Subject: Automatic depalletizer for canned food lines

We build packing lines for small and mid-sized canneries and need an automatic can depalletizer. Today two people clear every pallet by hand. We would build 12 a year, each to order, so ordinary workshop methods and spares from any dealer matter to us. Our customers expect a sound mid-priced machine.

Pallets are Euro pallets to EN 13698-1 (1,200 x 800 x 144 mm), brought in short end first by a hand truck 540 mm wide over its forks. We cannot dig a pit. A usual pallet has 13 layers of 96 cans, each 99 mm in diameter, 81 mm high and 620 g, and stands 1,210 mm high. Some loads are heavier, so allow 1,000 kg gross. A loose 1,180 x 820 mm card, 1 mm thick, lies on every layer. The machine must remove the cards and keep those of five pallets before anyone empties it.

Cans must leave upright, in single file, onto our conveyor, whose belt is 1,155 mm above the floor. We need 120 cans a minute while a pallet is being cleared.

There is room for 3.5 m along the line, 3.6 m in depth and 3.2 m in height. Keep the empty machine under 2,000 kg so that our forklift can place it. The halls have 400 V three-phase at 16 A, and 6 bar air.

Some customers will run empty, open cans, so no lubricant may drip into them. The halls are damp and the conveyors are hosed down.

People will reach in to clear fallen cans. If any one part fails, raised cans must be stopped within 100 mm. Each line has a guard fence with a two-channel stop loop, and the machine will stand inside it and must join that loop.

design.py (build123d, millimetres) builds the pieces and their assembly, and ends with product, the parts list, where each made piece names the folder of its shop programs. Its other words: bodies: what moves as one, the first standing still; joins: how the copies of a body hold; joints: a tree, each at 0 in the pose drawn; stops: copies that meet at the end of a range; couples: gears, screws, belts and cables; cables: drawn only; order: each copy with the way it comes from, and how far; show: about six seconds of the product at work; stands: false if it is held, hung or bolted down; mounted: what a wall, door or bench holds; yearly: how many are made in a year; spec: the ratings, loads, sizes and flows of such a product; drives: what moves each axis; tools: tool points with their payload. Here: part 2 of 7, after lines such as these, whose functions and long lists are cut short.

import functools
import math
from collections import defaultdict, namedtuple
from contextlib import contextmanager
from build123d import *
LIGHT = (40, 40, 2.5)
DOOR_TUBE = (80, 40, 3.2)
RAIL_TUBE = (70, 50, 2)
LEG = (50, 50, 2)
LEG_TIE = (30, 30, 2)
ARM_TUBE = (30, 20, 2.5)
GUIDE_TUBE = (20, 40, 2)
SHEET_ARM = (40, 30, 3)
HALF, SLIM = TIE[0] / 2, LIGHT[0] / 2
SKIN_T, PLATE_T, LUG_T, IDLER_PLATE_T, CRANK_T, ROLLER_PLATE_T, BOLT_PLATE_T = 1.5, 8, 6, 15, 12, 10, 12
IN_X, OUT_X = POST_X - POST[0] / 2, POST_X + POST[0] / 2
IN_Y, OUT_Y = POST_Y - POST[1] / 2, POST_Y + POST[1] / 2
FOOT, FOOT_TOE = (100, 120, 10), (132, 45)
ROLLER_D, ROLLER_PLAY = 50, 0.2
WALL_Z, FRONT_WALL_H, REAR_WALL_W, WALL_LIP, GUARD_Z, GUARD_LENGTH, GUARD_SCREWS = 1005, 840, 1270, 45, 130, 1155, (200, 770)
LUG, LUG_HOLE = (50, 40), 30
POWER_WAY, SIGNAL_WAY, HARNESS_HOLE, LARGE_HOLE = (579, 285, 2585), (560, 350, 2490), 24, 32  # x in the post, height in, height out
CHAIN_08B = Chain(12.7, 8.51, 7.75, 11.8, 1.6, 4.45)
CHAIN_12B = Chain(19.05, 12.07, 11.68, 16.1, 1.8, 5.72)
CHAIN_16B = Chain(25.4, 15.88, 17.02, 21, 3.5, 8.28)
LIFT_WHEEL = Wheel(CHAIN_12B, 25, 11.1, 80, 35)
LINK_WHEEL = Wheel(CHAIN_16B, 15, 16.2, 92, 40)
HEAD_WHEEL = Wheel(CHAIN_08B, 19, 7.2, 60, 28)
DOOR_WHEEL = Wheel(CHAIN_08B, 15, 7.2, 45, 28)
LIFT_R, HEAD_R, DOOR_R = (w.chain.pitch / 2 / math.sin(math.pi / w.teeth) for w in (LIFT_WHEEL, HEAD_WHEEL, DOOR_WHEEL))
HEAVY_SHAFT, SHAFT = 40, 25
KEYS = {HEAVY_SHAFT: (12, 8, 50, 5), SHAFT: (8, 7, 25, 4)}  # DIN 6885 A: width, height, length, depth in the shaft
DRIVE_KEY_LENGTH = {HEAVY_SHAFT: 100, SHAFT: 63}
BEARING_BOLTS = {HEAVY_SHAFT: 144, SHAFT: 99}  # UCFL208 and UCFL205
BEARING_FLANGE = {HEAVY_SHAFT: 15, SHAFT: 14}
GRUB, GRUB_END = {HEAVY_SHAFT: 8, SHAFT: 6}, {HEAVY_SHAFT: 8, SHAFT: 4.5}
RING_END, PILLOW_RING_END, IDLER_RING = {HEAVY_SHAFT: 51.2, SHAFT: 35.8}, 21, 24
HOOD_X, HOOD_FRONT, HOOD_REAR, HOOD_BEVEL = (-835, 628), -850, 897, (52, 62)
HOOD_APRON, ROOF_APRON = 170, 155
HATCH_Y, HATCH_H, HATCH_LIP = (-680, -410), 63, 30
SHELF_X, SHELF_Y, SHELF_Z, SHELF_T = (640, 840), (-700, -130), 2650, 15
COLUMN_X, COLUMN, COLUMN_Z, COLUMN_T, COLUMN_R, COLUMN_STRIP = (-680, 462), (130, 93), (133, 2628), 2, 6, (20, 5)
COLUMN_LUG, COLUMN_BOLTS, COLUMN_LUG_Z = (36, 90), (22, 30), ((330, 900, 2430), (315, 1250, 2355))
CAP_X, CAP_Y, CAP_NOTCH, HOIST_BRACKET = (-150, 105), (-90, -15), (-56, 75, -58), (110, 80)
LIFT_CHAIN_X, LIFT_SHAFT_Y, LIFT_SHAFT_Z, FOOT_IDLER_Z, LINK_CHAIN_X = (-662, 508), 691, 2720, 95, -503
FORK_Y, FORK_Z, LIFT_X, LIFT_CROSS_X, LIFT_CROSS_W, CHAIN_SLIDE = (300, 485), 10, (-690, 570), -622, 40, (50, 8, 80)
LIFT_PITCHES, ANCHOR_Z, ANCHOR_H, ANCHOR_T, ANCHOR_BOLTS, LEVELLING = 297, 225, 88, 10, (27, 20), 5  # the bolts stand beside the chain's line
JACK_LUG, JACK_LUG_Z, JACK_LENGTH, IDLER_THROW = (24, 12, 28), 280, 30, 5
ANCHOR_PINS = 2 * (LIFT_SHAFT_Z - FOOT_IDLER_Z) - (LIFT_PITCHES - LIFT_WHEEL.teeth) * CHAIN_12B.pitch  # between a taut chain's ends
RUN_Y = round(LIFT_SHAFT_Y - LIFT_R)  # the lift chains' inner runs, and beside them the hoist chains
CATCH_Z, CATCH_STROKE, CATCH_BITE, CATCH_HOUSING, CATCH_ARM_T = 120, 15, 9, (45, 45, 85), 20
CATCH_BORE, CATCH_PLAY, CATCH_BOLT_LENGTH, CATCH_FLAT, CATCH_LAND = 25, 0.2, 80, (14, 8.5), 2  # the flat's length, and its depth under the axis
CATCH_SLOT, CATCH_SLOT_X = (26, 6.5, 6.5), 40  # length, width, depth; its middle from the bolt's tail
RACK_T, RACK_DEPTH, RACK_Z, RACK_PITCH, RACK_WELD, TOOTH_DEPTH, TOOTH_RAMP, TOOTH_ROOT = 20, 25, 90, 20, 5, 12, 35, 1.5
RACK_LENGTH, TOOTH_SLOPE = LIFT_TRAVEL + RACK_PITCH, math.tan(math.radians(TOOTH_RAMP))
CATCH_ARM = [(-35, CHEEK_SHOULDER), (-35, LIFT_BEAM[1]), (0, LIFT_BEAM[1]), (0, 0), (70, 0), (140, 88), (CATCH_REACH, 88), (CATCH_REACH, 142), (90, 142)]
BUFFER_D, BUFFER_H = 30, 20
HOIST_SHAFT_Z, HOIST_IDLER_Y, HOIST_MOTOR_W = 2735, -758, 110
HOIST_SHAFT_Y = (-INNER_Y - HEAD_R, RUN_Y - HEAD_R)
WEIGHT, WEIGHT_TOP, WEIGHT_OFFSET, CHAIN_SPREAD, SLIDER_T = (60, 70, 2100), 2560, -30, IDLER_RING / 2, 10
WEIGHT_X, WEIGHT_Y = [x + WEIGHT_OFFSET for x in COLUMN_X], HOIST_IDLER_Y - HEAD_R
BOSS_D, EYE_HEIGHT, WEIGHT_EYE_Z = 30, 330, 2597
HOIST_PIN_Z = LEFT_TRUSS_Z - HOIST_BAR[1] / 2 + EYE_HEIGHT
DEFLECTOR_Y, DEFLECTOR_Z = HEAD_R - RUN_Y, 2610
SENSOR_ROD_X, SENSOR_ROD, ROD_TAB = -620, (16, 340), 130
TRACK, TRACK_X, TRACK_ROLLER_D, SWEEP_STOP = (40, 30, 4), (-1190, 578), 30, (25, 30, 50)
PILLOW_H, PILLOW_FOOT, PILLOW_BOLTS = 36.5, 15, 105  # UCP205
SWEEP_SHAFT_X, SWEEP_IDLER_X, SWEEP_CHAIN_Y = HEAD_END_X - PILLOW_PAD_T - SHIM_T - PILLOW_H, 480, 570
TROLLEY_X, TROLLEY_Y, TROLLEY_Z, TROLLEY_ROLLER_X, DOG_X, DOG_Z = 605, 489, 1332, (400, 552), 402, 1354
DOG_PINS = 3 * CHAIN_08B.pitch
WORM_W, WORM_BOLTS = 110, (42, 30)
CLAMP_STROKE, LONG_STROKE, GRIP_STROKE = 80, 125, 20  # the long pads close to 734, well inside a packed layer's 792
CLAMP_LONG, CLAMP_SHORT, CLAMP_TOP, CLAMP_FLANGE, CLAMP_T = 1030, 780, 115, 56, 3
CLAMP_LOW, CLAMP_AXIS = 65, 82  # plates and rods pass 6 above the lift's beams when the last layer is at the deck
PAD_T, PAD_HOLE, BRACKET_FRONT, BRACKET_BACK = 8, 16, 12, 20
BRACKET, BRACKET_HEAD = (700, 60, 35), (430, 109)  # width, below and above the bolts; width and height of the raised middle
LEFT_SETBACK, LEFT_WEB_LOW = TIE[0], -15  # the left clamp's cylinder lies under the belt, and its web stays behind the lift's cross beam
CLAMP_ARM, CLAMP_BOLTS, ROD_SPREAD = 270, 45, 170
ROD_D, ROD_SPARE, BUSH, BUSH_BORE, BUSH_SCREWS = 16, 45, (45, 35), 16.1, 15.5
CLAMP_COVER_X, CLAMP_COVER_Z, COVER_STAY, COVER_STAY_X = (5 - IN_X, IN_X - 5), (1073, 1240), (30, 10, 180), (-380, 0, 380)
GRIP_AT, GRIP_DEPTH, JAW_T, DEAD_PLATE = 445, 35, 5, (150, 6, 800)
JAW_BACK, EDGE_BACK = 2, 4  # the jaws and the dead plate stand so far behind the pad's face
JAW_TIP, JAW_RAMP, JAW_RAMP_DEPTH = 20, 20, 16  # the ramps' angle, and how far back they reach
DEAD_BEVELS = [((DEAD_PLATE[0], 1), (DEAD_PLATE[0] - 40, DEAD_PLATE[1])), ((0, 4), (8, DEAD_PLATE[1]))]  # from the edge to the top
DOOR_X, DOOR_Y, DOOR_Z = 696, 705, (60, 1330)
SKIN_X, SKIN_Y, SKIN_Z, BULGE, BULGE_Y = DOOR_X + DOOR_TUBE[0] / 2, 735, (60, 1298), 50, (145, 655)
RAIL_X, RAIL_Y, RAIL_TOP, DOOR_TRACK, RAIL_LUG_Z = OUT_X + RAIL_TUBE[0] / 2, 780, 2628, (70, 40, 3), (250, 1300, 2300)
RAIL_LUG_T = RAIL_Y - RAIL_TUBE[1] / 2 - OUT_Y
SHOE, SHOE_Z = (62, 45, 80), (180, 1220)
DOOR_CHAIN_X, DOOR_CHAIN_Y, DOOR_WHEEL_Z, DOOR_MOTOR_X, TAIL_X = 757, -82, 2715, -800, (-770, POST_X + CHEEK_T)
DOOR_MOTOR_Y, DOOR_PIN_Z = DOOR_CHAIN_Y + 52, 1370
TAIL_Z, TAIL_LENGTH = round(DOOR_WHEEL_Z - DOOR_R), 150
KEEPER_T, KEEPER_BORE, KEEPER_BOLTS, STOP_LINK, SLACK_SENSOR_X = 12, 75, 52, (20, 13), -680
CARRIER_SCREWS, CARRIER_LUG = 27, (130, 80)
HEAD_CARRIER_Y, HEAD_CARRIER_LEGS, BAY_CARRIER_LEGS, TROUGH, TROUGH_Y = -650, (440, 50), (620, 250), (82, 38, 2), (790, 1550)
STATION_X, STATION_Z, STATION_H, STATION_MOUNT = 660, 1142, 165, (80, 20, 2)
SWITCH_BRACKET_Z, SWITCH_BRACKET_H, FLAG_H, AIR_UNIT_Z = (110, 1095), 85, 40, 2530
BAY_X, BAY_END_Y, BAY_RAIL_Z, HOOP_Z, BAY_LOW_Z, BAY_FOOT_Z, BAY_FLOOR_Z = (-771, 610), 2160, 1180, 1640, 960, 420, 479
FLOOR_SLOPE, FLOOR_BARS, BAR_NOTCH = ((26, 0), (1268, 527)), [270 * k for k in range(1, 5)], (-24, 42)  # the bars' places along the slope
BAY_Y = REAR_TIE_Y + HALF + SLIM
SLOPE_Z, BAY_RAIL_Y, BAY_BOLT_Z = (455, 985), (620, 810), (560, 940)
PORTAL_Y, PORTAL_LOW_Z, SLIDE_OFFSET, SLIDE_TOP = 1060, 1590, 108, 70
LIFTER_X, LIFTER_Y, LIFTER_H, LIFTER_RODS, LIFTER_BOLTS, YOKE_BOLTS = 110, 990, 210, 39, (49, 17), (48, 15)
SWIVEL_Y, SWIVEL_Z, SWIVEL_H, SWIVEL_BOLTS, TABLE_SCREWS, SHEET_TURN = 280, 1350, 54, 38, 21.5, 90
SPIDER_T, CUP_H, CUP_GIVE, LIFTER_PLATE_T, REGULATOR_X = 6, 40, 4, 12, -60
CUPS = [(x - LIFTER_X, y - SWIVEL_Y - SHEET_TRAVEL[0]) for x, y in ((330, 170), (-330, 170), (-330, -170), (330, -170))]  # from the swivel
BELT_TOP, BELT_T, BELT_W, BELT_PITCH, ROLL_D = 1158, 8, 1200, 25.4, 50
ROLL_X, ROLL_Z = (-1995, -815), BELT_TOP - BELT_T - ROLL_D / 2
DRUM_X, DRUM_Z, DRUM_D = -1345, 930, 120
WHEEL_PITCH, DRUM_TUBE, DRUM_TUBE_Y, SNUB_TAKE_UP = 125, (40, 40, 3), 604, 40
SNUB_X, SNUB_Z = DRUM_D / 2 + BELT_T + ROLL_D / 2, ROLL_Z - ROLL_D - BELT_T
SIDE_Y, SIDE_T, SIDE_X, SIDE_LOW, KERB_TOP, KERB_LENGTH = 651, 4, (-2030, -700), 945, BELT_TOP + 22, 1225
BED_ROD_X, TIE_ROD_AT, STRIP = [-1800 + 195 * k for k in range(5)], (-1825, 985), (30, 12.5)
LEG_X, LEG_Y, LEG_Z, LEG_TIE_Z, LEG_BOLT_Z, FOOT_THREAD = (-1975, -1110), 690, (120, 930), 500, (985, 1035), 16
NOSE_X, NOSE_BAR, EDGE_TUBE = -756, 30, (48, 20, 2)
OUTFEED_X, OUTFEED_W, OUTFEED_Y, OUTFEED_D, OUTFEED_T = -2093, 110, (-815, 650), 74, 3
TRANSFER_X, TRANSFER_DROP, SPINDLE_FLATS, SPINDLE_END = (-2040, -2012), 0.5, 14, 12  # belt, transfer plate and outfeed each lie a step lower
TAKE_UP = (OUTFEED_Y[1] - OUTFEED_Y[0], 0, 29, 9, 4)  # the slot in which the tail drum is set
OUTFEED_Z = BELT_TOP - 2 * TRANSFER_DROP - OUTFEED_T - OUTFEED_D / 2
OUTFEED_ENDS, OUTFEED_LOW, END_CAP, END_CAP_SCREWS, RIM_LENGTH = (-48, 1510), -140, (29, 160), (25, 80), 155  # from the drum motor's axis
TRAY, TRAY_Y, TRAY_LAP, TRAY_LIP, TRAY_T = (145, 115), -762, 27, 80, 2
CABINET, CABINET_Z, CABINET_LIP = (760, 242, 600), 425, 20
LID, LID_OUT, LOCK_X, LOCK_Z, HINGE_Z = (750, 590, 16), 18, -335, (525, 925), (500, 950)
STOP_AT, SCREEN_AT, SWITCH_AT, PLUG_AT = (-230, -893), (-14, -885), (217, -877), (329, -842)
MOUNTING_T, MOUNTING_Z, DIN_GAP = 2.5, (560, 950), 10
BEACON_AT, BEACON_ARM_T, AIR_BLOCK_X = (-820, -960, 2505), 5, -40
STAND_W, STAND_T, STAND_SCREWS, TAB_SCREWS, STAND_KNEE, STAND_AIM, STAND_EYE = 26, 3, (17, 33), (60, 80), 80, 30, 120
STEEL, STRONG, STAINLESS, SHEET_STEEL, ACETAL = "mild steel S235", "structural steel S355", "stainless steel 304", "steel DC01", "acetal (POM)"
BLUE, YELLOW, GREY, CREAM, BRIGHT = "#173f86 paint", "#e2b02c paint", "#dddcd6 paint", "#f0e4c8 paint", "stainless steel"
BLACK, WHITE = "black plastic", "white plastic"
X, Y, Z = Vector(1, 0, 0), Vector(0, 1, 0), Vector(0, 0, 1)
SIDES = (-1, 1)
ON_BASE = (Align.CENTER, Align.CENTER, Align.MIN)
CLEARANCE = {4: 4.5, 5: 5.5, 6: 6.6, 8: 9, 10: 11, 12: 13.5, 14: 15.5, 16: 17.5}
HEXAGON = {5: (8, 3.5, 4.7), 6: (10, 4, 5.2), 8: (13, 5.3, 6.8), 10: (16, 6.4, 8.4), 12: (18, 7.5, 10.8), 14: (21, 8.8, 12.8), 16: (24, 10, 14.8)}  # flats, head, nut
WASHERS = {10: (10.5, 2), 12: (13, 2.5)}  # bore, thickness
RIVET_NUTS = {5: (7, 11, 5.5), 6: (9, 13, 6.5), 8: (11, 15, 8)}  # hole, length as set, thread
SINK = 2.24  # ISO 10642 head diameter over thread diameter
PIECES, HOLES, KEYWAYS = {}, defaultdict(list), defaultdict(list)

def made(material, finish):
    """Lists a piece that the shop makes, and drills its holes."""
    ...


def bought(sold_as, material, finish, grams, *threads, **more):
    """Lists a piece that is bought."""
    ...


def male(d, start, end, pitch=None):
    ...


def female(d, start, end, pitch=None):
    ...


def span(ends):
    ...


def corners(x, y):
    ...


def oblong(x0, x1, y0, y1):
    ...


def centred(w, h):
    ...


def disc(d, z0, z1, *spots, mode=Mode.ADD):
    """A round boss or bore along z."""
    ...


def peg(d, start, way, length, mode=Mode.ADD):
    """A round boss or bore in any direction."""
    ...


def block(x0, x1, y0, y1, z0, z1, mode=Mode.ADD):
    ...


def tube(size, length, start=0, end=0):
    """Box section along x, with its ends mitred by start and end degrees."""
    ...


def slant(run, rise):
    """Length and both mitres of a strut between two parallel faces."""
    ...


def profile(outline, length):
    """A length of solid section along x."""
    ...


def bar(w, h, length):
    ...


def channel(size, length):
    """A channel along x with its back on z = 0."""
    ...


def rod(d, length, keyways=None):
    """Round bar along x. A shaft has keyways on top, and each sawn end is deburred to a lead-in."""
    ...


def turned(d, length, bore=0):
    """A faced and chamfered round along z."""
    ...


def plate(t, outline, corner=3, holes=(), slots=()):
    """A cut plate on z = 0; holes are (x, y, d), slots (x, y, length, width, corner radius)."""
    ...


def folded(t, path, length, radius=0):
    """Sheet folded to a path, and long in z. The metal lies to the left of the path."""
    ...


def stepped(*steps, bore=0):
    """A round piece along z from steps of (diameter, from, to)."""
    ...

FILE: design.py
@made("steel C45", "zinc steel")
def make_hoist_shaft():
    return rod(SHAFT, SHELF_X[0] + HOIST_MOTOR_W - 10 - WEIGHT_X[0], KEYWAYS["Hoist shaft"])


@made("steel C45", "zinc steel")
def make_idler_shaft():
    return rod(SHAFT, OUT_X - 5 - WEIGHT_X[0] + 2 * CHAIN_SPREAD, KEYWAYS["Idler shaft"])


@made("steel C45", "zinc steel")
def make_door_shaft():
    return rod(SHAFT, DOOR_MOTOR_Y + WORM_W - DOOR_CHAIN_Y, KEYWAYS["Door shaft"])


@made(ACETAL, WHITE)
def make_chain_slide():
    """The link chain's slack run rests on it. What wear lets the rear corners down is taken back at their jack screws."""
    return bar(*CHAIN_SLIDE)


@made(STAINLESS, BRIGHT)
def make_bearing_guard():
    return folded(2, [(95, 147), (0, 147), (0, 0), (62, 0)], 36)


@made(STAINLESS, BRIGHT)
def make_front_hood():
    return folded(SKIN_T, [(0, -HOOD_APRON), (0, -HOOD_BEVEL[1]), (HOOD_BEVEL[0], 0), (HATCH_Y[0] + 10 - HOOD_FRONT, 0)], span(HOOD_X))


@made(STAINLESS, BRIGHT)
def make_hatch():
    return folded(SKIN_T, [(-HATCH_LIP, 0), (0, 0), (0, HATCH_H), (span(HATCH_Y), HATCH_H), (span(HATCH_Y), 0), (span(HATCH_Y) + HATCH_LIP, 0)], span(HOOD_X))


@made(STAINLESS, BRIGHT)
def make_roof():
    return folded(SKIN_T, [(HATCH_Y[1] - 10 - HOOD_REAR, 0), (-HOOD_BEVEL[0], 0), (0, -HOOD_BEVEL[1]), (0, -ROOF_APRON)], span(HOOD_X))


@made(STAINLESS, BRIGHT)
def make_roof_rib():
    """Two of them keep the roof flat, 10 above the lift chains"""
    return tube(ARM_TUBE, span(HOOD_X))


def chain_column():
    """Face and sides are one fold. It houses a counterweight and the return run of a lift chain."""
    half, deep = COLUMN[0] / 2, COLUMN[1]
    return folded(COLUMN_T, [(-half, 0), (-half, -deep), (half, -deep), (half, 0)], span(COLUMN_Z), COLUMN_R)


@made(STAINLESS, BRIGHT)
def make_left_column():
    with BuildPart() as piece:
        add(chain_column())
        with BuildSketch(Plane.YZ.offset(COLUMN[0] / 2)):
            with Locations((-26, span(COLUMN_Z) - 180)):
                SlotOverall(80, 22, rotation=90)
        extrude(amount=-COLUMN_T, mode=Mode.SUBTRACT)
    return piece.part


@made(STAINLESS, BRIGHT)
def make_right_column():
    return chain_column()


@made(STAINLESS, BRIGHT)
def make_column_back():
    """It closes a column toward the post, and is notched for the foot idler"""
    half, top = COLUMN[0] / 2 - COLUMN_T, span(COLUMN_Z)
    return plate(COLUMN_T, [(-half, 0), (4, 0), (4, 30), (half, 30), (half, top), (-half, top)])


@made(STAINLESS, BRIGHT)
def make_column_strip():
    """The counterweight's sliders run on it."""
    return bar(*COLUMN_STRIP, span(COLUMN_Z))


@made(STAINLESS, BRIGHT)
def make_lug():
    return plate(LUG_T, oblong(0, LUG[0], -LUG[1] / 2, LUG[1] / 2))


@made(STAINLESS, BRIGHT)
def make_column_lug():
    return plate(LUG_T, oblong(0, COLUMN_LUG[0], -COLUMN_LUG[1] / 2, COLUMN_LUG[1] / 2))


@made(STAINLESS, BRIGHT)
def make_carrier_arm():
    """It reaches from the right column through the side truss, and holds the fixed end of the head's cable carrier"""
    return plate(LUG_T, oblong(0, OUT_Y + HEAD_CARRIER_Y + CARRIER_LUG[1] / 2, -LUG[1] / 2, LUG[1] / 2))


@made(STEEL, BLUE)
def make_column_cap():
    """It roofs a column, and is notched for the chains."""
    (left, right), (front, back), (first, last, deep) = CAP_X, CAP_Y, CAP_NOTCH
    with BuildPart() as piece:
        add(plate(PLATE_T, [(left, front), (right, front), (right, 0), (last, 0), (last, deep), (first, deep), (first, back), (left, back)], corner=0))
        fillet(piece.edges().filter_by(Axis.Z).group_by(Axis.X)[0], 35)
        fillet(piece.edges().filter_by(Axis.Z).filter_by_position(Axis.X, first, right), 3)
    return piece.part


@made(STAINLESS, BRIGHT)
def make_hoist_sensor_bracket():
    return folded(STAND_T, [(0, HOIST_BRACKET[0]), (0, 0), (42, 0)], HOIST_BRACKET[1])


@made(STAINLESS, BRIGHT)
def make_chain_guard():
    return folded(2, [(-30, 9), (-30, 47), (35, 47), (35, 0), (69, 0)], GUARD_LENGTH - 1)


@made(STEEL, "dark grey paint")
def make_counterweight():
    return bar(*WEIGHT)


@made(ACETAL, WHITE)
def make_weight_slider():
    """It fits the column behind its strips, and is notched for the lift chain."""
    return plate(SLIDER_T, [(-62, 3), (0, 3), (0, 34), (62, 34), (62, 85), (-62, 85)])


@made(STAINLESS, BRIGHT)
def make_beacon_arm():
    return plate(BEACON_ARM_T, [(-35, -45), (35, -45), (35, 60), (75, 120), (75, 200), (35, 200), (-35, 40)], corner=6)


# ---------------------------------------------------------------- clamps and sheet grippers

def clamp_angle(length):
    return folded(CLAMP_T, [(CLAMP_FLANGE, CLAMP_TOP), (PAD_T, CLAMP_TOP), (PAD_T, CLAMP_LOW)], length)


@made(STAINLESS, BRIGHT)
def make_long_clamp():
    return clamp_angle(CLAMP_LONG)


@made(STAINLESS, BRIGHT)
def make_short_clamp():
    return clamp_angle(CLAMP_SHORT)


@made(STAINLESS, BRIGHT)
def make_left_clamp():
    """Its padded lip reaches over the lift's cross beam"""
    back = LEFT_SETBACK + PAD_T + CLAMP_T
    return folded(CLAMP_T, [(back, LEFT_WEB_LOW), (back, CLAMP_TOP), (PAD_T, CLAMP_TOP), (PAD_T, CLAMP_LOW)], CLAMP_SHORT)


def pad(length):
    """The rods' screws lie sunk in its holes."""
    return plate(PAD_T, oblong(5 - length / 2, length / 2 - 5, CLAMP_LOW, CLAMP_TOP - 8), holes=[(u, CLAMP_AXIS, PAD_HOLE) for u in (-ROD_SPREAD, 0, ROD_SPREAD)])


@made("rubber EPDM", "black rubber")
def make_long_pad():
    return pad(CLAMP_LONG)


@made("rubber EPDM", "black rubber")
def make_short_pad():
    return pad(CLAMP_SHORT)


def cylinder_bracket(axis, *head):
    wide, low, high = BRACKET
    outline = [(-wide / 2, high), (-wide / 2, -low), (wide / 2, -low), (wide / 2, high), *head]
    return plate(BRACKET_BACK - BRACKET_FRONT, outline, holes=[(0, axis, 16), *[(side * ROD_SPREAD, axis, ROD_D + 1) for side in SIDES]])


@made(STAINLESS, BRIGHT)
def make_clamp_bracket():
    wide, high = BRACKET_HEAD
    return cylinder_bracket(CLAMP_AXIS, (wide / 2, high), (-wide / 2, high))


@made(STAINLESS, BRIGHT)
def make_clamp_cover():
    """From post to post, it closes the well between the operator and the front clamp."""
    return plate(SKIN_T, oblong(0, span(CLAMP_COVER_X), 0, span(CLAMP_COVER_Z)))


@made(STAINLESS, BRIGHT)
def make_cover_rim():
    return tube(GUIDE_TUBE, span(CLAMP_COVER_X))


@made(STAINLESS, BRIGHT)
def make_cover_stay():
    return bar(*COVER_STAY)


@made(STAINLESS, BRIGHT)
def make_left_clamp_bracket():
    return cylinder_bracket(0)


@made(STAINLESS, BRIGHT)
def make_guide_rod():
    return turned(ROD_D, CLAMP_STROKE + ROD_SPARE)


@made(STAINLESS, BRIGHT)
def make_long_guide_rod():
    return turned(ROD_D, LONG_STROKE + ROD_SPARE)


@made(ACETAL, WHITE)
def make_guide_bush():
    return turned(*BUSH, bore=BUSH_BORE)


@made(STAINLESS, BRIGHT)
def make_fixed_jaw():
    return plate(JAW_T, oblong(JAW_BACK - GRIP_DEPTH, 21, -22, 22), holes=[(0, 0, 12)])


@made(STAINLESS, BRIGHT)
def make_moving_jaw():
    """Its ramps begin outside the side guides, and steer the passing cans inward"""
    tip, wide = JAW_BACK - GRIP_DEPTH, JAW_TIP / 2 + JAW_RAMP_DEPTH / math.tan(math.radians(JAW_RAMP))
    half = [(12, wide), (tip + JAW_RAMP_DEPTH, wide), (tip, JAW_TIP / 2)]
    return plate(JAW_T, half + [(x, -y) for x, y in half[::-1]])


@made(ACETAL, WHITE)
def make_dead_plate():
    """It rides on the left clamp and bridges the gap to the belt."""
    return profile([(0, 0), (DEAD_PLATE[0], 0), *DEAD_BEVELS[0], *DEAD_BEVELS[1][::-1]], DEAD_PLATE[2])


# ---------------------------------------------------------------- door

@made(STEEL, BLUE)
def make_door_top_bar():
    return tube(DOOR_TUBE, 2 * DOOR_Y)


@made(STEEL, BLUE)
def make_door_bottom_bar():
    return tube(DOOR_TUBE, 2 * DOOR_Y)


@made(STEEL, BLUE)
def make_door_stile():
    return tube(DOOR_TUBE, span(DOOR_Z) - 2 * DOOR_TUBE[1])


@made(STEEL, BLUE)
def make_door_upright():
    return tube(LIGHT, span(DOOR_Z) - 2 * DOOR_TUBE[1])


@made(STEEL, BLUE)
def make_door_lug():
    """The door chain is pinned to it, in the room behind the skin."""
    return plate(LUG_T, [(-80, 0), (-28, 0), (6, 30), (6, 46), (-30, 46)])


@made(STEEL, BLUE)
def make_door_rung():
    return tube(LIGHT, 2 * (CLAMP_ARM - SLIM))


@made(STEEL, BLUE)
def make_door_packer():
    return tube(LIGHT, 60)


@made(STEEL, BLUE)
def make_skin_spacer():
    return turned(ROD_D, BULGE)


@made(STAINLESS, BRIGHT)
def make_door_skin():
    """It bows outward over the clamp's cylinder."""
    half = [(0, SKIN_Y), (0, BULGE_Y[1]), (BULGE, BULGE_Y[0])]
    return folded(SKIN_T, half + [(x, -y) for x, y in half[::-1]], span(SKIN_Z))


@made(STAINLESS, BRIGHT)
def make_door_flag():
    """The lower sensor reads it with the door shut; the upper one as it passes, to slow the door before its stop."""
    return folded(STAND_T, [(25, 0), (0, 0), (0, -25)], FLAG_H)


@made(STAINLESS, BRIGHT)
def make_pallet_bumper():
    return plate(BRACKET_BACK - BRACKET_FRONT, centred(700, 60))


@made(ACETAL, WHITE)
def make_door_shoe():
    return bar(*SHOE)


@made(STAINLESS, BRIGHT)
def make_front_door_post():
    return tube(RAIL_TUBE, RAIL_TOP)


@made(STAINLESS, BRIGHT)
def make_rear_door_post():
    return tube(RAIL_TUBE, RAIL_TOP)


@made(STAINLESS, BRIGHT)
def make_rail_lug():
    return plate(RAIL_LUG_T, oblong(-HALF, LUG[0], -LUG[1] / 2, LUG[1] / 2))


@made(STAINLESS, BRIGHT)
def make_door_track():
    return channel(DOOR_TRACK, RAIL_TOP - 2 * FOOT[2])


@made(STAINLESS, BRIGHT)
def make_door_stop():
    return plate(PLATE_T, centred(DOOR_TRACK[0] - 2 * DOOR_TRACK[2], DOOR_TRACK[1] - DOOR_TRACK[2]))


@made(STAINLESS, BRIGHT)
def make_station_mount():
    return tube(STATION_MOUNT, STATION_H)


@made(STAINLESS, BRIGHT)
def make_switch_bracket():
    return folded(3, [(0, 0), (60, 0), (60, 110)], SWITCH_BRACKET_H)


@made(STAINLESS, BRIGHT)
def make_low_switch_bracket():
    return folded(3, [(0, 0), (60, 0), (60, 40)], SWITCH_BRACKET_H)


# ---------------------------------------------------------------- interlayer compartment and sheet carrier

@made(STEEL, BLUE)
def make_bay_upright():
    return tube(LIGHT, BAY_RAIL_Z - SLIM - BAY_FOOT_Z)


@made(STEEL, BLUE)
def make_left_bay_rail():
    return tube(LIGHT, BAY_END_Y - SLIM - BAY_RAIL_Y[0])


@made(STEEL, BLUE)
def make_right_bay_rail():
    return tube(LIGHT, BAY_END_Y - SLIM - BAY_RAIL_Y[1])


@made(STEEL, BLUE)
def make_bay_slope():
    return tube(LIGHT, *slant(span(SLOPE_Z), BAY_END_Y - BAY_Y - 2 * SLIM))


@made(STEEL, BLUE)
def make_hoop_upright():
    return tube(LIGHT, HOOP_Z - BAY_LOW_Z, 0, 45)

@made(STEEL, BLUE)
def make_bay_end_rail():
    return tube(LIGHT, span(BAY_X) - 2 * SLIM)


UP_SLOPE = (Vector(FLOOR_SLOPE[1]) - Vector(FLOOR_SLOPE[0])).normalized()


def under_floor(along, depth):
    """A point of the compartment's side view, from the floor's low lip."""
    return Vector(FLOOR_SLOPE[0]) + UP_SLOPE * along - Z.cross(UP_SLOPE) * depth


@made(SHEET_STEEL, CREAM)
def make_bay_floor():
    end, top = FLOOR_SLOPE[1][0], BAY_RAIL_Z + SLIM - BAY_FLOOR_Z
    return folded(SKIN_T, [(-14, 0), *FLOOR_SLOPE, (end, top), (end + 38, top)], span(BAY_X) - 2 * SLIM - 6)


@made(SHEET_STEEL, CREAM)
def make_bay_wall():
    """It is notched for the floor bars"""
    with BuildPart() as piece:
        add(plate(SKIN_T, [(23, -14), (1265, 513), (1265, 736), (23, 736)]))
        with BuildSketch():
            for along in FLOOR_BARS:
                low, high = (under_floor(along + end, -SKIN_T) + Y * (BAY_FLOOR_Z - SLOPE_Z[0]) for end in BAR_NOTCH)
                Polygon(high, low, low - Y * 2 * LIGHT[1], high - Y * 2 * LIGHT[1], align=None)
        extrude(amount=SKIN_T, mode=Mode.SUBTRACT)
    return piece.part


@made(STAINLESS, BRIGHT)
def make_carrier_trough():
    """The portal's cable carrier lies in it"""
    wide, high, thick = TROUGH
    return folded(thick, [(-wide, 14), (-wide, 0), (0, 0), (0, high)], span(TROUGH_Y))


@made(ACETAL, "#7cc9a0 plastic")
def make_carrier_bumper():
    return bar(60, 30, 45)


@made(STEEL, BLUE)
def make_left_portal_leg():
    return tube(LIGHT, HOOP_Z - BAY_RAIL_Z - SLIM - SLIDE_TOP - BOLT_PLATE_T, 0, 45)


@made(STEEL, BLUE)
def make_right_portal_leg():
    return tube(LIGHT, HOOP_Z - BAY_RAIL_Z - SLIM - 36, 0, 45)


@made(STEEL, BLUE)
def make_portal_bar():
    return tube(LIGHT, span(BAY_X), -45, 45)


@made(STEEL, BLUE)
def make_portal_tie():
    """Four more of them are the bars under the compartment's floor"""
    return tube(LIGHT, span(BAY_X) - 2 * SLIM)


@made(STEEL, BLUE)
def make_portal_foot():
    return plate(BOLT_PLATE_T, oblong(-35, 35, -60, SLIDE_OFFSET + SLIM))


@made(STEEL, BLUE)
def make_portal_cheek():
    return plate(ROLLER_PLATE_T, oblong(-SLIM, SLIM, -12, 70))


@made(STEEL, BLUE)
def make_lifter_plate():
    return plate(LIFTER_PLATE_T, oblong(-80, 80, -30, PORTAL_Y + SLIM - LIFTER_Y), corner=10, holes=[(side * LIFTER_RODS, 0, 18) for side in SIDES])


@made(STAINLESS, BRIGHT)
def make_arm_plate():
    return plate(PLATE_T, centred(124, 56), corner=6)


@made(STAINLESS, BRIGHT)
def make_arm_drop():
    return tube(LIGHT, HOOP_Z + SLIM - LIFTER_H - PLATE_T - SWIVEL_Z)


@made(STAINLESS, BRIGHT)
def make_sheet_arm():
    """It bears the lifter's whole 483 N at the cups, at about half its yield stress."""
    return tube(SHEET_ARM, LIFTER_Y - SWIVEL_Y - SLIM)


@made(STAINLESS, BRIGHT)
def make_swivel_plate():
    return plate(LUG_T, [(-55, -22), (55, -22), (55, 22), (20, 110), (-20, 110), (-55, 22)], corner=6)


@made("aluminium 5052-H32", "aluminium")
def make_spider():
    """Four arms from the swivel to the suction cups."""
    outline = []
    for cup, following in zip(CUPS, CUPS[1:] + CUPS[:1]):
        out = Vector(cup).normalized()
        outline += [Vector(cup) + (out + Z.cross(out) * side) * 15 for side in SIDES] + [(out + Vector(following).normalized()).normalized() * 65]
    return plate(SPIDER_T, [(point.X, point.Y) for point in outline], corner=8)


# ---------------------------------------------------------------- conveyors

@made(STAINLESS, BRIGHT)
def make_edge_tube():
    """It stands above the belt as a kerb."""
    return tube(EDGE_TUBE, KERB_LENGTH)


@made(STAINLESS, BRIGHT)
def make_conveyor_side():
    """Its origin is the drive shaft, which runs in the lobe below the bed."""
    left, right, low, top = SIDE_X[0] - DRUM_X, SIDE_X[1] - DRUM_X, SIDE_LOW - DRUM_Z, KERB_TOP - DRUM_Z
    nose = [(right, BELT_TOP - DRUM_Z), (left + KERB_LENGTH, BELT_TOP - DRUM_Z), (left + KERB_LENGTH, top)]
    outline = [(left, low), (-190, low), (-110, -70), (110, -70), (190, low), (right, low), *nose, (left, top)]
    take_up = (SNUB_X - SNUB_TAKE_UP / 2, SNUB_Z - DRUM_Z, SNUB_TAKE_UP + CLEARANCE[8], CLEARANCE[8], 4)  # the right snub roller sets the sag of the slack run
    return plate(SIDE_T, outline, corner=6, slots=[take_up])


@made(STAINLESS, BRIGHT)
def make_bed_rod():
    return rod(SHAFT, 2 * SIDE_Y)


@made(ACETAL, WHITE)
def make_wear_strip():
    return bar(*STRIP, span(ROLL_X) - 80)


@made(STAINLESS, BRIGHT)
def make_nose_bar():
    return bar(NOSE_BAR, NOSE_BAR, 2 * SIDE_Y)


@made(STAINLESS, BRIGHT)
def make_bridge_plate():
    return plate(SIDE_T, oblong(-40, NOSE_BAR / 2, -BELT_W / 2, BELT_W / 2))


@made(STAINLESS, BRIGHT)
def make_leg():
    return tube(LEG, span(LEG_Z), 0, 45)


@made(STAINLESS, BRIGHT)
def make_leg_cap():
    return plate(2, centred(LEG[0], 68))


@made(STAINLESS, BRIGHT)
def make_leg_nut_plate():
    return plate(FOOT_THREAD, centred(*LEG[:2]))


@made(STAINLESS, BRIGHT)
def make_leg_lug():
    return plate(LEG_Y - HALF - SIDE_Y - SIDE_T, oblong(-20, 20, 0, 160))


@made(STAINLESS, BRIGHT)
def make_leg_tie():
    return tube(LEG_TIE, span(LEG_X) - LEG[0])


@made(STAINLESS, BRIGHT)
def make_leg_cross_tie():
    return tube(LEG_TIE, 2 * LEG_Y - LEG[0])


@made(STAINLESS, BRIGHT)
def make_line_plate():
    """The next conveyor of the line is bolted to it."""
    return plate(SIDE_T, centred(130, 80), holes=[(-48, 0, 11), (48, 0, 11)])


@made(STAINLESS, BRIGHT)
def make_outfeed_inner_side():
    """It carries the transfer plate and, past the table, rises to a rail. The fork at its end holds the flats of the drum motor's spindle."""
    seat, rail, corner, fork = BELT_TOP - TRANSFER_DROP - OUTFEED_T - OUTFEED_Z, KERB_TOP - OUTFEED_Z, EDGE_TUBE[0] - SIDE_Y - OUTFEED_Y[0], SPINDLE_FLATS / 2 + 0.1
    start, end = OUTFEED_ENDS
    outline = [(start, OUTFEED_LOW), (end, OUTFEED_LOW), (end, seat), (corner, seat), (corner, rail), (start, rail), (start, fork), (10, fork), (10, -fork), (start, -fork)]
    return plate(OUTFEED_T, outline, slots=[TAKE_UP])


@made(STAINLESS, BRIGHT)
def make_outfeed_outer_side():
    """It stands above the belt and turns the cans into single file."""
    return plate(OUTFEED_T, oblong(*OUTFEED_ENDS, OUTFEED_LOW, KERB_TOP - OUTFEED_Z), slots=[TAKE_UP])


@made(STAINLESS, BRIGHT)
def make_outfeed_cap():
    """It boxes in the outfeed's end below the belt, and shuts the spindle's fork."""
    half, leg = OUTFEED_W / 2 + OUTFEED_T + TRAY_T, END_CAP[0]
    return folded(TRAY_T, [(-half, leg), (-half, 0), (half, 0), (half, leg)], END_CAP[1])


@made(STAINLESS, BRIGHT)
def make_outfeed_rim():
    return tube(GUIDE_TUBE, RIM_LENGTH)


@made(STAINLESS, BRIGHT)
def make_drip_tray():
    """It hangs under the drum motor, and is hosed out through its slot."""
    half, (long, deep) = OUTFEED_W / 2 + OUTFEED_T + TRAY_T, TRAY
    with BuildPart() as piece:
        add(folded(TRAY_T, [(-half, TRAY_LIP - deep), (-half, -deep), (half, -deep), (half, TRAY_LAP)], long))
        with BuildSketch(Plane.YZ):
            with Locations((38 - deep, long / 2 + 20)):
                RectangleRounded(28, 84, 13)
        extrude(amount=half, mode=Mode.SUBTRACT)
    return piece.part


@made(STAINLESS, BRIGHT)
def make_transfer_plate():
    """It bridges from the belt to the outfeed, and closes the nip at the end roller to 1."""
    return plate(OUTFEED_T, oblong(0, span(TRANSFER_X), -BELT_W / 2, BELT_W / 2))


@made(STAINLESS, BRIGHT)
def make_outfeed_bed():
    return tube((OUTFEED_W, 20, 2), span(OUTFEED_Y) - 100)


@made(STAINLESS, BRIGHT)
def make_conveyor_shaft():
    return rod(SHAFT, 2 * SIDE_Y + SIDE_T + WORM_W - 12, KEYWAYS["Conveyor shaft"])


@made(STAINLESS, BRIGHT)
def make_sprocket_tube():
    """Welded over the shaft, it drives the sprockets by its square, and bows under 2 at the rated pull"""
    return tube(DRUM_TUBE, 2 * DRUM_TUBE_Y)


@made(STAINLESS, BRIGHT)
def make_tube_cap():
    return plate(LUG_T, centred(DRUM_TUBE[0] - 2, DRUM_TUBE[1] - 2), corner=5, holes=[(0, 0, SHAFT + 0.2)])


# ---------------------------------------------------------------- cabinet and sensor stands

@made(SHEET_STEEL, GREY)
def make_cabinet_top():
    return plate(SKIN_T, oblong(-CABINET[0] / 2, CABINET[0] / 2, -CABINET[1], 0), slots=[(SCREEN_AT[0], SCREEN_AT[1] + OUT_Y, 173, 129, 2)])


@made(SHEET_STEEL, GREY)
def make_cabinet_floor():
    return plate(SKIN_T, oblong(-CABINET[0] / 2, CABINET[0] / 2, -CABINET[1], 0))


@made(SHEET_STEEL, GREY)
def make_cabinet_shell():
    half, deep = CABINET[0] / 2, CABINET[1]
    path = [(half - CABINET_LIP, -deep), (half, -deep), (half, 0), (-half, 0), (-half, -deep), (CABINET_LIP - half, -deep)]
    return folded(SKIN_T, path, CABINET[2] - 2 * SKIN_T)


@made(SHEET_STEEL, GREY)
def make_cabinet_door():
    """A tray with its face on z = 0 and relieved corners."""
    wide, high, deep = LID
    relief = 4.5
    with BuildPart() as piece:
        block(-wide / 2, wide / 2, -high / 2, high / 2, 0, deep)
        fillet(piece.edges().group_by(Axis.Z)[0], 2 + SKIN_T)
        with BuildPart(mode=Mode.SUBTRACT) as room:
            block(SKIN_T - wide / 2, wide / 2 - SKIN_T, SKIN_T - high / 2, high / 2 - SKIN_T, SKIN_T, deep)
            fillet(room.edges().group_by(Axis.Z)[0], 2)
        with Locations(*corners(wide / 2, high / 2)):
            Box(2 * relief, 2 * relief, deep, align=ON_BASE, mode=Mode.SUBTRACT)
    return piece.part


@made(SHEET_STEEL, GREY)
def make_cabinet_sill():
    return plate(SKIN_T, centred(CABINET[0] - 2 * CABINET_LIP, CABINET_LIP), corner=0)


@made("galvanised steel DX51D", "zinc steel")
def make_mounting_plate():
    return plate(MOUNTING_T, centred(700, 490))


@made(STAINLESS, BRIGHT)
def make_short_stand():
    return folded(STAND_T, [(0, 110), (0, 0), (42, 0)], STAND_W)


@made(STAINLESS, BRIGHT)
def make_aimed_stand():
    """Its sensor looks downward."""
    return folded(STAND_T, [Vector(0, STAND_KNEE) + Vector(0, 36).rotate(Axis.Z, STAND_AIM), (0, STAND_KNEE), (0, 0), (42, 0)], STAND_W)


@made(STAINLESS, BRIGHT)
def make_tall_stand():
    return folded(STAND_T, [(0, 200), (0, 0), (42, 0)], STAND_W)


@made(STAINLESS, BRIGHT)
def make_sensor_tab():
    return plate(STAND_T, oblong(-STAND_W / 2, TAB_SCREWS[1] + 10, -STAND_W / 2, STAND_W / 2))


# ---------------------------------------------------------------- safety catch of the pallet lift

@made(STRONG, BLUE)
def make_catch_rack():
    """It is stitch-welded to a post, with x upward. The teeth's flat tops carry a bolt; their sloping undersides let it rise."""
    with BuildSketch() as gap:
        Polygon((0, 0), (0, -TOOTH_DEPTH), (TOOTH_DEPTH / TOOTH_SLOPE, 0), align=None)
        fillet(gap.vertices().sort_by(Axis.Y)[0], TOOTH_ROOT)
    with BuildPart() as piece:
        with BuildSketch():
            Rectangle(RACK_LENGTH, RACK_DEPTH, align=Align.MIN)
            with Locations(*[(x, RACK_DEPTH) for x in range(RACK_PITCH, RACK_LENGTH, RACK_PITCH)]):
                add(gap.sketch, mode=Mode.SUBTRACT)
        extrude(amount=RACK_T)
    return piece.part


@made(STRONG, BLUE)
def make_catch_arm():
    """It is welded to a lift beam's side and top, and carries the bolt's housing over the guide roller."""
    return plate(CATCH_ARM_T, CATCH_ARM)


@made(STRONG, BLUE)
def make_catch_housing():
    """Its bore is reamed after welding, and greased."""
    return bar(*CATCH_HOUSING)


@made("alloy steel 42CrMo4", "zinc steel")
def make_catch_bolt():
    """A sliding pawl along x. The flat under its nose lands on a tooth, and a screw in its slot keeps it level."""
    d, tip, (flat, low) = CATCH_BORE - CATCH_PLAY, CATCH_BOLT_LENGTH, CATCH_FLAT
    with BuildPart() as piece:
        peg(d, (0, 0, 0), X, tip)
        block(tip - flat, tip, -d, d, -d, -low, Mode.SUBTRACT)
        with BuildSketch(Plane.XZ):
            with Locations((tip, CATCH_LAND - low)):
                Polygon((0, 0), (0, d), (-d * TOOTH_SLOPE, d), align=None)
        extrude(amount=d, both=True, mode=Mode.SUBTRACT)
        with BuildSketch(Plane.XY.offset(CATCH_BORE / 2)):
            with Locations((CATCH_SLOT_X, 0)):
                SlotOverall(*CATCH_SLOT[:2])
        extrude(amount=-CATCH_SLOT[2], mode=Mode.SUBTRACT)
    return piece.part


# ---------------------------------------------------------------- bought: fasteners

def socket(piece_top, flats, deep):
    """The hexagon socket of a screw, to be taken from its head."""
    with BuildSketch(Plane.XY.offset(piece_top), mode=Mode.PRIVATE) as hexagon:
        RegularPolygon(flats / 2, 6, major_radius=False)
    extrude(hexagon.sketch, amount=-deep, mode=Mode.SUBTRACT)


def make_bolt(d, length):
    with BuildPart() as piece:
        with BuildSketch():
            RegularPolygon(HEXAGON[d][0] / 2, 6, major_radius=False)
        extrude(amount=HEXAGON[d][1])
        disc(d, -length, 0)
    return piece.part


def make_nut(d):
    with BuildPart() as piece:
        with BuildSketch():
            RegularPolygon(HEXAGON[d][0] / 2, 6, major_radius=False)
            Circle(d / 2, mode=Mode.SUBTRACT)
        extrude(amount=HEXAGON[d][2])
    return piece.part


def make_washer(d):
    return stepped((2 * d, 0, WASHERS[d][1]), bore=WASHERS[d][0])


def make_thin_nut(d, pitch):
    return panel_nut(d, HEXAGON[d][0], d / 2)


def make_rivet_nut(d):
    """As it is set, flush in a tube's wall; the collar that folds behind the wall is left out"""
    hole, length, thread = RIVET_NUTS[d]
    with BuildPart() as piece:
        disc(hole, 0, length)
        Cone(hole / 2 + 1, hole / 2, 1, align=ON_BASE)
        disc(d, 0, length, mode=Mode.SUBTRACT)
        disc(CLEARANCE[d], 0, length - thread, mode=Mode.SUBTRACT)
    return piece.part


def make_button_screw(d, length):
    head = {4: 7.6, 5: 9.5, 6: 10.5, 8: 14}[d]
    with BuildPart() as piece:
        disc(head, 0, 0.55 * d)
        chamfer(piece.edges().group_by(Axis.Z)[-1], 0.38 * d)
        disc(d, -length, 0)
        socket(0.55 * d, 0.62 * d, 0.35 * d)
    return piece.part


def make_cap_screw(d, length):
    with BuildPart() as piece:
        disc(1.5 * d + 1, 0, d)
        disc(d, -length, 0)
        socket(d, d - 1, 0.55 * d)
    return piece.part


def make_sunk_screw(d, length):
    head = (SINK - 1) * d / 2
    with BuildPart() as piece:
        with Locations((0, 0, -head)):
            Cone(d / 2, SINK * d / 2, head, align=ON_BASE)
        disc(d, -length, -head)
        socket(0, 0.62 * d, 0.4 * d)
    return piece.part


def make_set_screw(d, length):
    with BuildPart() as piece:
        disc(d, -length, 0)
        socket(0, d / 2, 0.6 * d)
    return piece.part


def panel_nut(d, flats, high=5):
    with BuildPart() as piece:
        with BuildSketch():
            RegularPolygon(flats / 2, 6, major_radius=False)
            Circle(d / 2, mode=Mode.SUBTRACT)
        extrude(amount=high)
    return piece.part


@bought("locking bolt M10 x 25, 8.8, with pre-applied thread locker DIN 267-27", "steel", "zinc steel", 26, male(10, (0, 0, 0), (0, 0, -25)))
def make_locking_bolt():
    return make_bolt(10, 25)


@bought("threaded rod DIN976 M16 x 340", "steel", "blackened steel", 450, male(SENSOR_ROD[0], (0, 0, 0), (0, 0, SENSOR_ROD[1])))
def make_sensor_rod():
    return turned(*SENSOR_ROD)


@bought("panel nut M22 x 1.5", "PA6", BLACK, 1.5, female(22, (0, 0, 0), (0, 0, 5), 1.5))
def make_panel_nut():
    return panel_nut(22, 27)


@bought("gland lock nut M20 x 1.5", "PA6", "grey plastic", 1.5, female(20, (0, 0, 0), (0, 0, 5), 1.5))
def make_gland_nut():
    return panel_nut(20, 26)


@bought("EMC gland lock nut M25 x 1.5, with teeth that cut the coat", "brass", "chrome", 12, female(25, (0, 0, 0), (0, 0, 5), 1.5))
def make_large_gland_nut():
    return panel_nut(25, 30)


@bought("serrated lock washer DIN6798 A 8.4", "spring steel", "zinc steel", 0.8)
def make_earth_washer():
    return stepped((15, 0, 1), bore=8.4)


SLEEVE_D, SLEEVE_LENGTHS = {8: 12, 10: 16, 12: 18}, {8: (38, 47.5), 12: (46,)}


def make_sleeve(d, length):
    return stepped((SLEEVE_D[d], 0, length), bore=d + 0.4)


def cable_bush(d):
    return stepped((d, -8, 0), (d + 2, 0, 1.5), bore=d - 2.4)


@bought("push-in cable grommet for a 24 mm hole", "TPE", "black rubber", 1)
def make_grommet():
    return cable_bush(HARNESS_HOLE)


@bought("push-in cable grommet for a 32 mm hole", "TPE", "black rubber", 1.4)
def make_large_grommet():
    return cable_bush(LARGE_HOLE)


def key(d, length):
    with BuildPart() as piece:
        with BuildSketch():
            SlotOverall(length, KEYS[d][0])
        extrude(amount=KEYS[d][1])
    return piece.part


@bought("parallel key DIN6885 A 8 x 7 x 25", "steel C45", "steel", 10)
def make_key():
    return key(SHAFT, KEYS[SHAFT][2])


@bought("parallel key DIN6885 A 12 x 8 x 50", "steel C45", "steel", 36)
def make_heavy_key():
    return key(HEAVY_SHAFT, KEYS[HEAVY_SHAFT][2])


@bought("parallel key DIN6885 A 8 x 7 x 63", "steel C45", "steel", 27)
def make_drive_key():
    return key(SHAFT, DRIVE_KEY_LENGTH[SHAFT])


@bought("parallel key DIN6885 A 12 x 8 x 100", "steel C45", "steel", 73)
def make_heavy_drive_key():
    return key(HEAVY_SHAFT, DRIVE_KEY_LENGTH[HEAVY_SHAFT])


# ---------------------------------------------------------------- bought: chains, sprockets, bearings, rollers

def wrap(wheel, x, y, start, end):
    """The chain's pins in a sprocket's gaps between two angles. One gap of every sprocket points up."""
    step, r = 360 / wheel.teeth, wheel.chain.pitch / 2 / math.sin(math.pi / wheel.teeth)
    gaps = range(math.ceil((start - 90) / step), math.floor((end - 90) / step) + 1)
    return [Vector(x, y) + Vector(0, r).rotate(Axis.Z, k * step) for k in gaps]


def roller_chain(size, route, closed=False, stop_link=None, middle=()):
    """Rollers between two rows of waisted plates. On each sprocket one roller bears on its tooth"""
    route, pins, inner, outer = [Vector(p) for p in route], [], [], []
    for a, b in zip(route, route[1:] + route[:closed]):
        count = max(round((b - a).length / size.pitch), 1)
        pins += [a + (b - a) * (k / count) for k in range(count)]
    ends = [] if closed else [route[0], route[-1]]
    pins += ends[1:]
    line = pins[-1:] + pins + pins[:1] if closed else [2 * pins[0] - pins[1], *pins, 2 * pins[-1] - pins[-2]]
    for k, (before, pin, after) in enumerate(zip(line, line[1:], line[2:])):
        stations = [((before + pin) / 2, pin - before, 0.6), (pin, after - before, 1), ((pin + after) / 2, after - pin, 0.6)]
        for spot, run, waist in stations[closed or k > 0:]:
            across = Z.cross(run).normalized() * waist * size.plate / 2
            inner.append(tuple(spot + across)[:2])
            outer.append(tuple(spot - across)[:2])
    loaded = [pin + (end - pin).normalized() * 0.07 * size.roller for end, pin in (route[:2], route[:-3:-1], *middle)]
    free, half = [pin for pin in pins if all((pin - other).length > size.pin for other in loaded + ends)], size.inner / 2 + 0.4
    with BuildSketch() as plates:
        Polygon(*(outer if closed else outer + inner[::-1]), align=None)
        if closed:
            Polygon(*inner, align=None, mode=Mode.SUBTRACT)
    with BuildSketch() as rollers:
        with Locations(*free):
            RegularPolygon(0.4 * size.roller, 4)
        for spots, d in ((loaded, size.roller), (ends or loaded, size.pin)):
            with Locations(*spots):
                Circle(d / 2)
        if stop_link:
            with Locations(route[-1] + X * (stop_link[0] - size.pitch) / 2):
                Rectangle(*stop_link)
    with BuildPart() as piece:
        extrude(rollers.sketch.moved(Pos(0, 0, -half)), amount=2 * half)
        extrude([plates.face().moved(Pos(0, 0, z)) for z in (half, -half - 1.75 * size.thick)], amount=1.75 * size.thick, dir=Z)
    return piece.part


@bought(f"roller chain 12B-1, {LIFT_PITCHES} pitches, 28.9 kN", "steel", "blackened steel", 6400)
def make_lift_chain():
    low, anchor = FOOT_IDLER_Z - LIFT_SHAFT_Z, ANCHOR_Z - LIFT_SHAFT_Z
    wheels = wrap(LIFT_WHEEL, 0, 0, 0, 180) + wrap(LIFT_WHEEL, 0, low, 180, 360)
    return roller_chain(CHAIN_12B, [(LIFT_R, anchor + ANCHOR_PINS / 2), *wheels, (LIFT_R, anchor - ANCHOR_PINS / 2)])


@bought("roller chain 16B-1, 124 pitches, 60 kN", "steel", "blackened steel", 8400)
def make_link_chain():
    return roller_chain(CHAIN_16B, wrap(LINK_WHEEL, 0, 0, 90, 270) + wrap(LINK_WHEEL, 2 * LIFT_SHAFT_Y, 0, 270, 450), closed=True)


def hoist_chain(shaft_y, wheels, *middle):
    """From the head over its wheels, and on over the idler to the counterweight."""
    head, weight = (math.copysign(RUN_Y, shaft_y) - shaft_y, HOIST_PIN_Z - HOIST_SHAFT_Z), (WEIGHT_Y - shaft_y, WEIGHT_EYE_Z - HOIST_SHAFT_Z)
    return roller_chain(CHAIN_08B, [head, *wheels, *wrap(HEAD_WHEEL, HOIST_IDLER_Y - shaft_y, 0, 90, 180), weight], middle=middle)


@bought("roller chain 08B-1, 70 pitches, 17.8 kN", "steel", "blackened steel", 620)
def make_front_hoist_chain():
    """A deflector leads it forward, behind the chain cover."""
    deflector, driven = wrap(HEAD_WHEEL, DEFLECTOR_Y - HOIST_SHAFT_Y[0], DEFLECTOR_Z - HOIST_SHAFT_Z, 125, 190)[::-1], wrap(HEAD_WHEEL, 0, 0, -50, 90)
    return hoist_chain(HOIST_SHAFT_Y[0], deflector + driven, (deflector[-1], driven[0]))


@bought("maintenance-free roller chain 08B-1 for dry running, nickel-plated, 155 pitches, 17.8 kN", "steel", "chrome", 1360)
def make_rear_hoist_chain():
    return hoist_chain(HOIST_SHAFT_Y[1], wrap(HEAD_WHEEL, 0, 0, 0, 90))


@bought("stainless roller chain 08B-1, 289 pitches", "stainless steel", BRIGHT, 2500)
def make_sweep_chain():
    wheels, dog = wrap(HEAD_WHEEL, SWEEP_IDLER_X - SWEEP_SHAFT_X, 0, 270, 450) + wrap(HEAD_WHEEL, 0, 0, 90, 270), DOG_X - SWEEP_SHAFT_X
    return roller_chain(CHAIN_08B, [(dog + DOG_PINS / 2, -HEAD_R), *wheels, (dog - DOG_PINS / 2, -HEAD_R)])


@bought("maintenance-free roller chain 08B-1 for dry running, nickel-plated, 249 pitches, 17.8 kN, with a stop link at its tail", "steel", "chrome", 2100)
def make_door_chain():
    reach = DOOR_CHAIN_X - DOOR_MOTOR_X
    wheels = wrap(HEAD_WHEEL, reach - HEAD_R, DOOR_R - HEAD_R, 0, 90) + wrap(DOOR_WHEEL, 0, 0, 90, 270)
    return roller_chain(CHAIN_08B, [(reach, DOOR_PIN_Z - DOOR_WHEEL_Z), *wheels, (TAIL_LENGTH, -DOOR_R)], stop_link=STOP_LINK)


def tension_bolt(length, thick=7.2, wide=9.4, pin=4.5):
    with BuildPart() as piece:
        block(-thick / 2, thick / 2, -wide / 2, wide / 2, -13, pin + 1.5)
        disc(12, -length, -13)
        peg(pin, (-thick / 2, 0, 0), X, thick, Mode.SUBTRACT)
    return piece.part


@bought("short chain tension bolt M12 for roller chain 08B-1", "steel", "zinc steel", 50, male(12, (0, 0, -13), (0, 0, -57)))
def make_chain_eye():
    return tension_bolt(57)


@bought("long chain tension bolt M12 for roller chain 08B-1", "steel", "blackened steel", 230, male(12, (0, 0, -13), (0, 0, 8 - EYE_HEIGHT)))
def make_long_chain_eye():
    return tension_bolt(EYE_HEIGHT - 8)


def teeth(wheel):
    """A sprocket's toothed disc, with a gap on +x."""
    r, seat = wheel.chain.pitch / 2 / math.sin(math.pi / wheel.teeth), wheel.chain.roller / 2 + 0.1
    flank = [(r - seat, 0.45 * seat), (r - 0.45 * seat, 1.05 * seat), (r + 0.5 * seat, 1.3 * seat)]
    gap = [(x, -y) for x, y in flank[::-1]] + flank
    points = [Vector(p).rotate(Axis.Z, k * 360 / wheel.teeth) for k in range(wheel.teeth) for p in gap]
    with BuildSketch(Plane.XY.offset(-wheel.width / 2), mode=Mode.PRIVATE) as outline:
        Polygon(*[(p.X, p.Y) for p in points], align=None)
    extrude(outline.sketch, amount=wheel.width)


def keyed_bore(d, z0, z1):
    disc(d, z0, z1, mode=Mode.SUBTRACT)
    block(0, d / 2 + 3.3, -KEYS[d][0] / 2, KEYS[d][0] / 2, z0, z1, Mode.SUBTRACT)


def set_thread(wheel, d):
    return female(6, (wheel.hub / 2, 0, wheel.length / 2), (d / 2 + 3.3, 0, wheel.length / 2))


def sprocket(wheel, d):
    with BuildPart() as piece:
        teeth(wheel)
        disc(wheel.hub, wheel.width / 2, wheel.length - wheel.width / 2)
        keyed_bore(d, -wheel.width, wheel.length)
        peg(6, (0, 0, wheel.length / 2), X, wheel.hub, Mode.SUBTRACT)
    return piece.part


@bought("sprocket 12B-1, 25 teeth, bore 40, keyway 12", "steel C45", "steel", 2100, set_thread(LIFT_WHEEL, HEAVY_SHAFT))
def make_lift_sprocket():
    return sprocket(LIFT_WHEEL, HEAVY_SHAFT)


@bought("sprocket 16B-1, 15 teeth, bore 40, keyway 12", "steel C45", "steel", 1750, set_thread(LINK_WHEEL, HEAVY_SHAFT))
def make_link_sprocket():
    return sprocket(LINK_WHEEL, HEAVY_SHAFT)


@bought("sprocket 08B-1, 19 teeth, bore 25, keyway 8", "steel C45", "steel", 596, set_thread(HEAD_WHEEL, SHAFT))
def make_sprocket():
    return sprocket(HEAD_WHEEL, SHAFT)


@bought("sprocket 08B-1, 15 teeth, bore 25, keyway 8", "steel C45", "steel", 300, set_thread(DOOR_WHEEL, SHAFT))
def make_door_sprocket():
    return sprocket(DOOR_WHEEL, SHAFT)


def idler(wheel):
    with BuildPart() as piece:
        teeth(wheel)
        disc(44, -6, 6)
        disc(26.1, -6, 6, mode=Mode.SUBTRACT)
        disc(32.1, -3.05, 3.05, mode=Mode.SUBTRACT)
    return piece.part


def idler_ring(throw=0):
    with BuildPart() as piece:
        add(stepped((26, -IDLER_RING / 2, IDLER_RING / 2), (32, -3, 3)))
        disc(12.2, -IDLER_RING / 2, IDLER_RING / 2, (0, throw), mode=Mode.SUBTRACT)
    return piece.part


FOOT_IDLER, HEAD_IDLER = (f"idler sprocket {size} teeth, with sealed ball bearing, bore 12" for size in ("12B-1, 25", "08B-1, 19"))
FOOT_IDLER += f", on a {IDLER_THROW} mm eccentric for tensioning"


@bought(FOOT_IDLER, "steel C45", "steel", 1500)
def make_foot_idler():
    return idler(LIFT_WHEEL)


@bought(FOOT_IDLER, "bearing steel 100Cr6", "steel", 90)
def make_foot_idler_ring():
    """Turned about its bolt, it takes up a whole pitch of slack."""
    return idler_ring(IDLER_THROW)


@bought(HEAD_IDLER, "steel C45", "steel", 250)
def make_idler():
    return idler(HEAD_WHEEL)


@bought(HEAD_IDLER, "bearing steel 100Cr6", "steel", 90)
def make_idler_ring():
    return idler_ring()

def bearing_ring(d, z0, z1, middle):
    with BuildPart() as piece:
        add(stepped((d + 10, z0, z1), (d + 18, middle - 4, middle + 4), bore=d))
        peg(GRUB[d], (0, 0, z1 - GRUB_END[d]), Y, d, Mode.SUBTRACT)
    return piece.part


def grub_thread(d, end):
    return female(GRUB[d], (0, d / 2 + 5, end - GRUB_END[d]), (0, d / 2, end - GRUB_END[d]))


def ring_seat(d, z0, z1, middle):
    disc(d + 10.1, z0, z1, mode=Mode.SUBTRACT)
    disc(d + 18.1, middle - 4.05, middle + 4.05, mode=Mode.SUBTRACT)


def oval_housing(d, wide, high, middle):
    ear, bolts = 15.5, [(side * BEARING_BOLTS[d] / 2, 0) for side in SIDES]
    lean = math.asin((wide / 2 - ear) / bolts[1][0])
    flank = [(wide / 2 * math.sin(lean), wide / 2 * math.cos(lean)), (bolts[1][0] + ear * math.sin(lean), ear * math.cos(lean))]
    half = [(x, -y) for x, y in flank] + flank[::-1]
    with BuildPart() as piece:
        with BuildSketch():
            Polygon(*half, *[(-x, -y) for x, y in half], align=None)
            Circle(wide / 2)
            with Locations(*bolts):
                Circle(ear)
                Circle(8, mode=Mode.SUBTRACT)
        extrude(amount=BEARING_FLANGE[d])
        disc(wide - 4, 0, high)
        ring_seat(d, 0, high, middle)
    return piece.part


UCFL205, UCFL208 = (f"oval flanged bearing unit {size}, sealed, with grub screw" for size in ("UCFL205, shaft 25", "UCFL208, shaft 40"))
UCP205 = "pillow block UCP205, shaft 25, sealed, with grub screw"


@bought(UCFL205, "cast iron", "dark grey paint", 535)
def make_bearing():
    return oval_housing(SHAFT, 68, 27, 16)


@bought(UCFL205, "bearing steel 100Cr6", "steel", 130, grub_thread(SHAFT, RING_END[SHAFT]))
def make_bearing_ring():
    return bearing_ring(SHAFT, 1.7, RING_END[SHAFT], 16)


@bought(UCFL208, "cast iron", "dark grey paint", 1400)
def make_heavy_bearing():
    return oval_housing(HEAVY_SHAFT, 100, 36, 21)


@bought(UCFL208, "bearing steel 100Cr6", "steel", 300, grub_thread(HEAVY_SHAFT, RING_END[HEAVY_SHAFT]))
def make_heavy_bearing_ring():
    return bearing_ring(HEAVY_SHAFT, 2, RING_END[HEAVY_SHAFT], 21)


@bought(UCP205, "cast iron", "dark grey paint", 720)
def make_pillow_block():
    """The shaft runs along z, and the foot lies below it in y."""
    with BuildPart() as piece:
        block(-70, 70, -PILLOW_H, PILLOW_FOOT - PILLOW_H, -19, 19)
        disc(68, -13, 13)
        ring_seat(SHAFT, -20, 20, 0)
        for side in SIDES:
            peg(13, (side * PILLOW_BOLTS / 2, -PILLOW_H, 0), Y, PILLOW_FOOT, Mode.SUBTRACT)
    return piece.part


@bought(UCP205, "bearing steel 100Cr6", "steel", 130, grub_thread(SHAFT, PILLOW_RING_END))
def make_pillow_block_ring():
    return bearing_ring(SHAFT, -14.3, PILLOW_RING_END, 0)


ROLLER_STUD = male(10, (0, 0, 0), (0, 0, -ROLLER_PLATE_T))


@bought("double-flanged guide roller 50 x 22, polyamide on sealed ball bearings, on a 1.5 eccentric sleeve, self-locking bolt M10", "PA6", WHITE, 220, ROLLER_STUD)
def make_guide_roller():
    return stepped((10, -ROLLER_PLATE_T, 0), (22, 0, 8), (66, 8, 12), (ROLLER_D, 12, 34), (66, 34, 38))


@bought("sealed stainless track roller 30 x 22 with thrust button, self-locking stud M10", "stainless steel", BRIGHT, 140, ROLLER_STUD)
def make_track_roller():
    return stepped((10, -ROLLER_PLATE_T, 0), (18, 0, 6), (TRACK_ROLLER_D, 6, 28), (12, 28, 30))


@bought("rubber buffer 30 x 20, stud M8", "rubber", "black rubber", 30, male(8, (0, 0, 0), (0, 0, -10)))
def make_buffer():
    return stepped((8, -10, 0), (BUFFER_D, 0, BUFFER_H))


@bought("rubber buffer 40 x 60, stud M8", "rubber", "black rubber", 110, male(8, (0, 0, 0), (0, 0, -23)))
def make_door_buffer():
    return stepped((8, -23, 0), (40, 0, DOOR_Z[0]))
